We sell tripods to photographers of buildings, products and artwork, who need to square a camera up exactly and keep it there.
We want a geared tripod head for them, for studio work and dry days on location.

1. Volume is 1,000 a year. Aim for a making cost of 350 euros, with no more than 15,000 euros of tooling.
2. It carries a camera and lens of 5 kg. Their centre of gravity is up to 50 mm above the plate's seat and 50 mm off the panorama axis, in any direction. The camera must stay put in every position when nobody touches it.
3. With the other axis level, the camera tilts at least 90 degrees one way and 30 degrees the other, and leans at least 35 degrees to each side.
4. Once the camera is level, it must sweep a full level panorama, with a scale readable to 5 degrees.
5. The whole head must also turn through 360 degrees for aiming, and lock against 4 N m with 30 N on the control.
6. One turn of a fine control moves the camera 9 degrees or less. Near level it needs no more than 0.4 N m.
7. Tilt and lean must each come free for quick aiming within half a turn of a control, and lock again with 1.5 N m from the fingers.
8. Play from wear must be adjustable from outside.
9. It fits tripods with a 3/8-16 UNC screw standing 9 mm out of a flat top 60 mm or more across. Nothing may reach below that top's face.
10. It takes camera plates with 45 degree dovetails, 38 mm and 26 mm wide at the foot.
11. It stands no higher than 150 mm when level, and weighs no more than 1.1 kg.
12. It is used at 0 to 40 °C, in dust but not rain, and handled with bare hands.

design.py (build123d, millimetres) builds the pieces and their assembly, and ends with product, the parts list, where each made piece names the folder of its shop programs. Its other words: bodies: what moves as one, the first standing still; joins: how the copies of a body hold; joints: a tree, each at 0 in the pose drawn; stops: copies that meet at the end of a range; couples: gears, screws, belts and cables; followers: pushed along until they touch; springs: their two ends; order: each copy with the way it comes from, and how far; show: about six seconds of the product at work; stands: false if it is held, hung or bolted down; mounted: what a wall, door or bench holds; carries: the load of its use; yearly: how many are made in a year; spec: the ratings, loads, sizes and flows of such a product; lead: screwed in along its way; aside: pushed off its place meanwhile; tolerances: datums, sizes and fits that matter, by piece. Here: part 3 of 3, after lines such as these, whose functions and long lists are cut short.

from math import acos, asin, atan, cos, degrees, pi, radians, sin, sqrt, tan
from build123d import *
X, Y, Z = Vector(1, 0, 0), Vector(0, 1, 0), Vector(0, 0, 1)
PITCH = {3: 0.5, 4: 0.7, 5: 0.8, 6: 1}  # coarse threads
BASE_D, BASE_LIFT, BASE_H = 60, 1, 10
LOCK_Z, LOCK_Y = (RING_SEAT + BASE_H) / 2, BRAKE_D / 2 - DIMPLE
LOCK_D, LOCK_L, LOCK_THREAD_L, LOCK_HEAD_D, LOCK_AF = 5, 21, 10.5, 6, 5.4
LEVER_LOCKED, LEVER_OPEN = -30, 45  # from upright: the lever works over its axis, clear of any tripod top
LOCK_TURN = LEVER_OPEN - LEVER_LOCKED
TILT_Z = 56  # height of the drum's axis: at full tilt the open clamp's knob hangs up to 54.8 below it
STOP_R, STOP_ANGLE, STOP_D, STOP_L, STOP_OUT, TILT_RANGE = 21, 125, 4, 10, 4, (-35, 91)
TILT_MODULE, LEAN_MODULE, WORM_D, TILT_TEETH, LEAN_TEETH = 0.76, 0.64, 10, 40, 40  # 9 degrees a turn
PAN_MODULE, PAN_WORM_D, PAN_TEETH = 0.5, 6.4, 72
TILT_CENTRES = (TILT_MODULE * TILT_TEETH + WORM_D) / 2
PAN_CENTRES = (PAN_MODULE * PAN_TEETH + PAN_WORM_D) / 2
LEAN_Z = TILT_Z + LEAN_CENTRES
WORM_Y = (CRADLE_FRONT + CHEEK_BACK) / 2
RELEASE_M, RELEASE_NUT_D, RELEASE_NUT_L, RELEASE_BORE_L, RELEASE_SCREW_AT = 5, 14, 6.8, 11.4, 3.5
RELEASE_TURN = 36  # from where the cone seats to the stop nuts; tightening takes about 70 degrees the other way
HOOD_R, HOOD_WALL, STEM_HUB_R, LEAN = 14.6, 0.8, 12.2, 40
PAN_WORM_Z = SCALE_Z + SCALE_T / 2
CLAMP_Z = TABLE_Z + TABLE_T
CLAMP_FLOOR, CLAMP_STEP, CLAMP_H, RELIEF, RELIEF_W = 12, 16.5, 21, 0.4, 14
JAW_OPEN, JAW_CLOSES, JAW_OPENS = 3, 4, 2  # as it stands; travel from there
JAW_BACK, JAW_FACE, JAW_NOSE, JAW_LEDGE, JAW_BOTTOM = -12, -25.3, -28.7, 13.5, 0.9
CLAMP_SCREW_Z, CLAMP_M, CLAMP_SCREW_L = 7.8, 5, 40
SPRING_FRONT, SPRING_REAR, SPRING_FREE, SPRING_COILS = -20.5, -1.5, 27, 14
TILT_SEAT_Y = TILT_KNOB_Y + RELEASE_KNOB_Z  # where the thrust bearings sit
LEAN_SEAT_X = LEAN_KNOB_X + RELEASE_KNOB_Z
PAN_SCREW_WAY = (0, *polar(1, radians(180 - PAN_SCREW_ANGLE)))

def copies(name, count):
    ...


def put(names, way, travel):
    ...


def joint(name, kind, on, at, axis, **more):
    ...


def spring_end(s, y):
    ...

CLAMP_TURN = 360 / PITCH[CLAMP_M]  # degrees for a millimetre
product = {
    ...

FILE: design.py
    # Geared and free movement share one pair of stops, so a range holds for their sum. Each range holds with the other
    # axis level; tilted far and leaning far at once, the platform meets the cradle first
    "joints": [
        joint("base pan", "hinge", "hub", (0, 0, LOCK_Z), Z, after={"base lock": LOCK_TURN}, holds_by=["Brake ring-1", "Base hub-1"]),
        joint("base lock", "screw", "base pan", (0, BASE_D / 2, LOCK_Z), Y, pitch=PITCH[LOCK_D], range=[0, LOCK_TURN]),
        # At a stop a drive knob turns on, and its cone slips
        joint("tilt knob", "hinge", "base pan", (0, WORM_Y, TILT_Z - TILT_CENTRES), X, range=[a * TILT_TEETH for a in TILT_RANGE]),
        joint("tilt", "hinge", "base pan", (0, WORM_Y, TILT_Z), Y, range=list(TILT_RANGE)),
        joint("free tilt", "hinge", "tilt", (0, WORM_Y, TILT_Z), Y, range=list(TILT_RANGE), after={"tilt release": RELEASE_TURN},
              holds_by=["Tilt wheel-1", "Drum-1"]),
        joint("tilt release", "screw", "free tilt", (0, TILT_SEAT_Y, TILT_Z), -Y, pitch=PITCH[RELEASE_M], range=[0, RELEASE_TURN]),
        joint("lean knob", "hinge", "free tilt", (0, 0, TILT_Z), -Y, range=[-LEAN * LEAN_TEETH, LEAN * LEAN_TEETH]),
        joint("lean", "hinge", "free tilt", (0, 0, LEAN_Z), X, range=[-LEAN, LEAN]),
        joint("free lean", "hinge", "lean", (0, 0, LEAN_Z), X, range=[-LEAN, LEAN], after={"lean release": RELEASE_TURN},
              holds_by=["Lean wheel-1", "Cone-1"]),
        joint("lean release", "screw", "free lean", (LEAN_SEAT_X, 0, LEAN_Z), -X, pitch=PITCH[RELEASE_M], range=[0, RELEASE_TURN]),
        joint("pan knob", "hinge", "free lean", (0, PAN_CENTRES, PAN_WORM_Z), X),
        joint("pan", "hinge", "free lean", (0, 0, PAN_WORM_Z), Z),
        joint("clamp knob", "screw", "pan", (0, JAW_NOSE, CLAMP_Z + CLAMP_SCREW_Z), -Y, pitch=PITCH[CLAMP_M],
              range=[-JAW_CLOSES * CLAMP_TURN, JAW_OPENS * CLAMP_TURN]),
        joint("jaw", "slide", "pan", (0, JAW_BACK, CLAMP_Z + CLAMP_SCREW_Z), -Y, range=[-JAW_CLOSES, JAW_OPENS]),
    ],
    "stops": [
        *[{"joint": j, "at": a, "between": ["Stop pin-1", "Rear cheek-1"]} for j in ("tilt", "free tilt") for a in TILT_RANGE],
        *[{"joint": j, "at": a, "between": ["Stem-1", "Drum-1"]} for j in ("lean", "free lean") for a in (-LEAN, LEAN)],
        *[{"joint": j, "at": RELEASE_TURN, "between": [f"Release nut-{k}", f"Stop nut-{k}"]} for k, j in ((1, "tilt release"), (2, "lean release"))],
        {"joint": "base lock", "at": LOCK_TURN, "between": ["Lock lever-1", "Lever pin-1"]},
        {"joint": "clamp knob", "at": JAW_OPENS * CLAMP_TURN, "between": ["Clamp knob-1", "Clamp screw-1"]},
        {"joint": "jaw", "at": -JAW_CLOSES, "between": ["Jaw-1", "Clamp body-1"]},
    ],
    "couples": [
        {"follows": "tilt", "drive": "tilt knob", "ratio": 1 / TILT_TEETH, "between": ["Tilt wheel-1", "Tilt worm-1"]},
        {"follows": "lean", "drive": "lean knob", "ratio": 1 / LEAN_TEETH, "between": ["Lean wheel-1", "Lean worm-1"]},
        {"follows": "pan", "drive": "pan knob", "ratio": 1 / PAN_TEETH, "between": ["Pan wheel-1", "Pan worm-1"]},
    ],
    "followers": [{"joint": "jaw", "between": ["Jaw-1", "Clamp knob-1"], "toward": 1}],
    "springs": [{"copy": f"Spring-{k}", "from": ["jaw", spring_end(s, SPRING_FRONT)], "to": ["pan", spring_end(s, SPRING_REAR)]}
                for k, s in ((1, -1), (2, 1))],
    "order": [
        {"put": ["Base hub-1"]}, put("Socket-1", Z, 18), put("Glide washer-1", Z, 18), put("Base ring-1", Z, 18), put("Brake ring-1", Z, 18),
        put("Lock screw-1", Y, 15), put("Floor-1", Z, 10), put(copies("Base screw", 4), Z, 15),
        put("Glide washer-2", Z, 10), put("Base retainer-1", Z, 10), put("Jam screw-1", Z, 8),
        put("Lock lever-1", Y, 12), put("Short set screw-1", -Z.rotate(Axis.Y, LEVER_LOCKED), 4), put("Lever pin-1", Y, 10),
        {"group": "pan", "steps": [
            {"put": ["Scale ring-1"]}, put("Pan bush-1", X, 22), put("Pan worm-1", -X, 45), put("Pan sleeve-1", -X, 38),
            put("Pan knob-1", -X, 15), put("Short set screw-2", PAN_SCREW_WAY, 6), put("Middle ring-1", -Z, 8),
            {**put("Pan wheel-1", Z, 14), "lead": pi * PAN_TEETH * PAN_WORM_D, "at": [0, 0, PAN_WORM_Z]}, put("Retainer-1", -Z, 12)]},
        {"group": "stem", "steps": [
            {"put": ["Stem-1"]}, put("Platform-1", Z, 10), put(copies("Stem screw", 2), Z, 15),
            put("@pan", Z, 10), put(copies("Stack screw", 3), -Z, 55),
            put("Cone-1", -X, 10), put(copies("Cone dowel", 4), -X, 15), put("Disc spring-3", -X, 10), put("Disc spring-4", -X, 10),
            put("Lean wheel-1", -X, 10)]},
        {"group": "ring nut", "steps": [{"put": ["Ring nut-1"]}, put("Flanged bush-2", -Y, 8)]},
        {"group": "lean worm", "steps": [
            {"put": ["Lean worm-1"]}, put("Thrust washer-1", Y, 38), put("@ring nut", Y, 36), put("Thrust washer-2", Y, 18),
            put("Circlip-1", Y, 16)]},
        {"group": "spindle", "steps": [{"put": ["Spindle-1"]}, put("Stud-2", -X, 12)]},
        *[{"group": f"release {k}", "steps": [{"put": [f"Release nut-{k}"]}, put([f"Housing washer-{k}", f"Shaft washer-{k}"], -way, 8)]}
          for k, way in ((1, -Y), (2, -X))],
        # The throated wheel goes in over the worm's neck, and the worm is then screwed into mesh
        {"group": "gear cheek", "steps": [
            {"put": ["Gear cheek-1"]}, put("Tilt worm-1", -X, 75), {**put("Tilt wheel-1", Y, 22), "aside": {"Tilt worm-1": [10.2, 0, 0]}},
            put("Worm bush-2", X, 15), put("Worm bush-1", -X, 32)]},
        {"group": "rear cheek", "steps": [{"put": ["Rear cheek-1"]}, put("Pivot bush-1", -Y, 12)]},
        {"group": "drum", "steps": [
            {"put": ["Drum-1"]}, put("Stop pin-1", Y, 12), put("Stub bush-1", -X, 48), put("Flanged bush-1", Y, 58),
            put("Stud-1", -Y, 12), put("@lean worm", Y, 60),
            put("@stem", Z, 30), put("@spindle", -X, 50), put("Thrust sleeve-1", -X, 44), put("End screw-1", X, 12),
            put("@release 2", -X, 22), put("Stop nut-2", -X, 8), put("Stop nut-4", -X, 8),
            put("Release knob-2", -X, 15), put("Knob set screw-4", -Z, 16), put("Release grip-2", -X, 15),
            put("Glide washer-3", -Y, 35), put("Disc spring-1", -Y, 24), put("Disc spring-2", -Y, 24), put("@gear cheek", -Y, 35),
            put("@rear cheek", Y, 28), put("Lock nut-1", Y, 20)]},
        put("@drum", Z, 20), put(copies("Cheek screw", 2) + copies("Rear screw", 2), -Z, 15),
        put("@release 1", -Y, 22), put("Stop nut-1", -Y, 8), put("Stop nut-3", -Y, 8),
        put("Release knob-1", -Y, 15), put("Knob set screw-3", -Z, 16), put("Release grip-1", -Y, 15),
        put("Drive knob-1", -X, 15), put("Knob set screw-1", Z, 12), put("Drive grip-1", -X, 20),
        put("Drive knob-2", Y, 15), put("Knob set screw-2", Z, 12), put("Drive grip-2", Y, 20),
        put("Turntable-1", Z, 10), put("Clamp body-1", Z, 10), put(copies("Body screw", 2), Z, 30),
        put(["Plate pin-1", "Bubble level-1"], Z, 20), put(copies("Spring", 2), -Y, 30), put("Jaw-1", -Y, 22),
        {"group": "clamp knob", "steps": [{"put": ["Clamp knob-1"]}, put("Clamp screw-1", -Y, 55)]},
        put("@clamp knob", -Y, 35), put("Cap-1", -Y, 6),
    ],
    "show": [
        {"move": {"clamp knob": -JAW_OPEN * CLAMP_TURN}, "seconds": 1},
        {"move": {"tilt knob": 15 * TILT_TEETH, "lean knob": 25 * LEAN_TEETH}, "seconds": 1.5},
        {"move": {"pan knob": 20 * PAN_TEETH, "lean knob": 0}, "seconds": 1.2},
        {"move": {"tilt release": RELEASE_TURN, "base lock": LOCK_TURN}, "seconds": 0.5},
        {"move": {"free tilt": 75, "base pan": -40}, "seconds": 1.5},
        {"move": {"tilt release": 0, "base lock": 0}, "seconds": 0.5},
    ],
    "tolerances": {"together": [["Stem", "Cone"]]},
    "carries": [{"on": ["Clamp body-1"], "newtons": 60}],
    "stands": False,
    "mounted": ["Base hub-1"],
    "spec": {
        "size": [None, None, CLAMP_Z + CLAMP_H], "grams": 1100, "mates": [["Socket-1", "3/8-16"]],
        "loads": [{"joint": "tilt", "newton_metres": 8}, {"joint": "lean", "newton_metres": 8},  # held; 3 N m is driven
                  {"joint": "pan", "newton_metres": 3}],
        "work": [{"drive": "clamp knob", "by": "finger", "out": "jaw", "travel": JAW_CLOSES + JAW_OPENS, "newtons": 300},
                 {"drive": "tilt knob", "by": "finger", "out": "tilt", "travel": TILT_RANGE[1] - TILT_RANGE[0], "newtons": 3000},
                 {"drive": "lean knob", "by": "finger", "out": "lean", "travel": 2 * LEAN, "newtons": 3000}],
    },
}
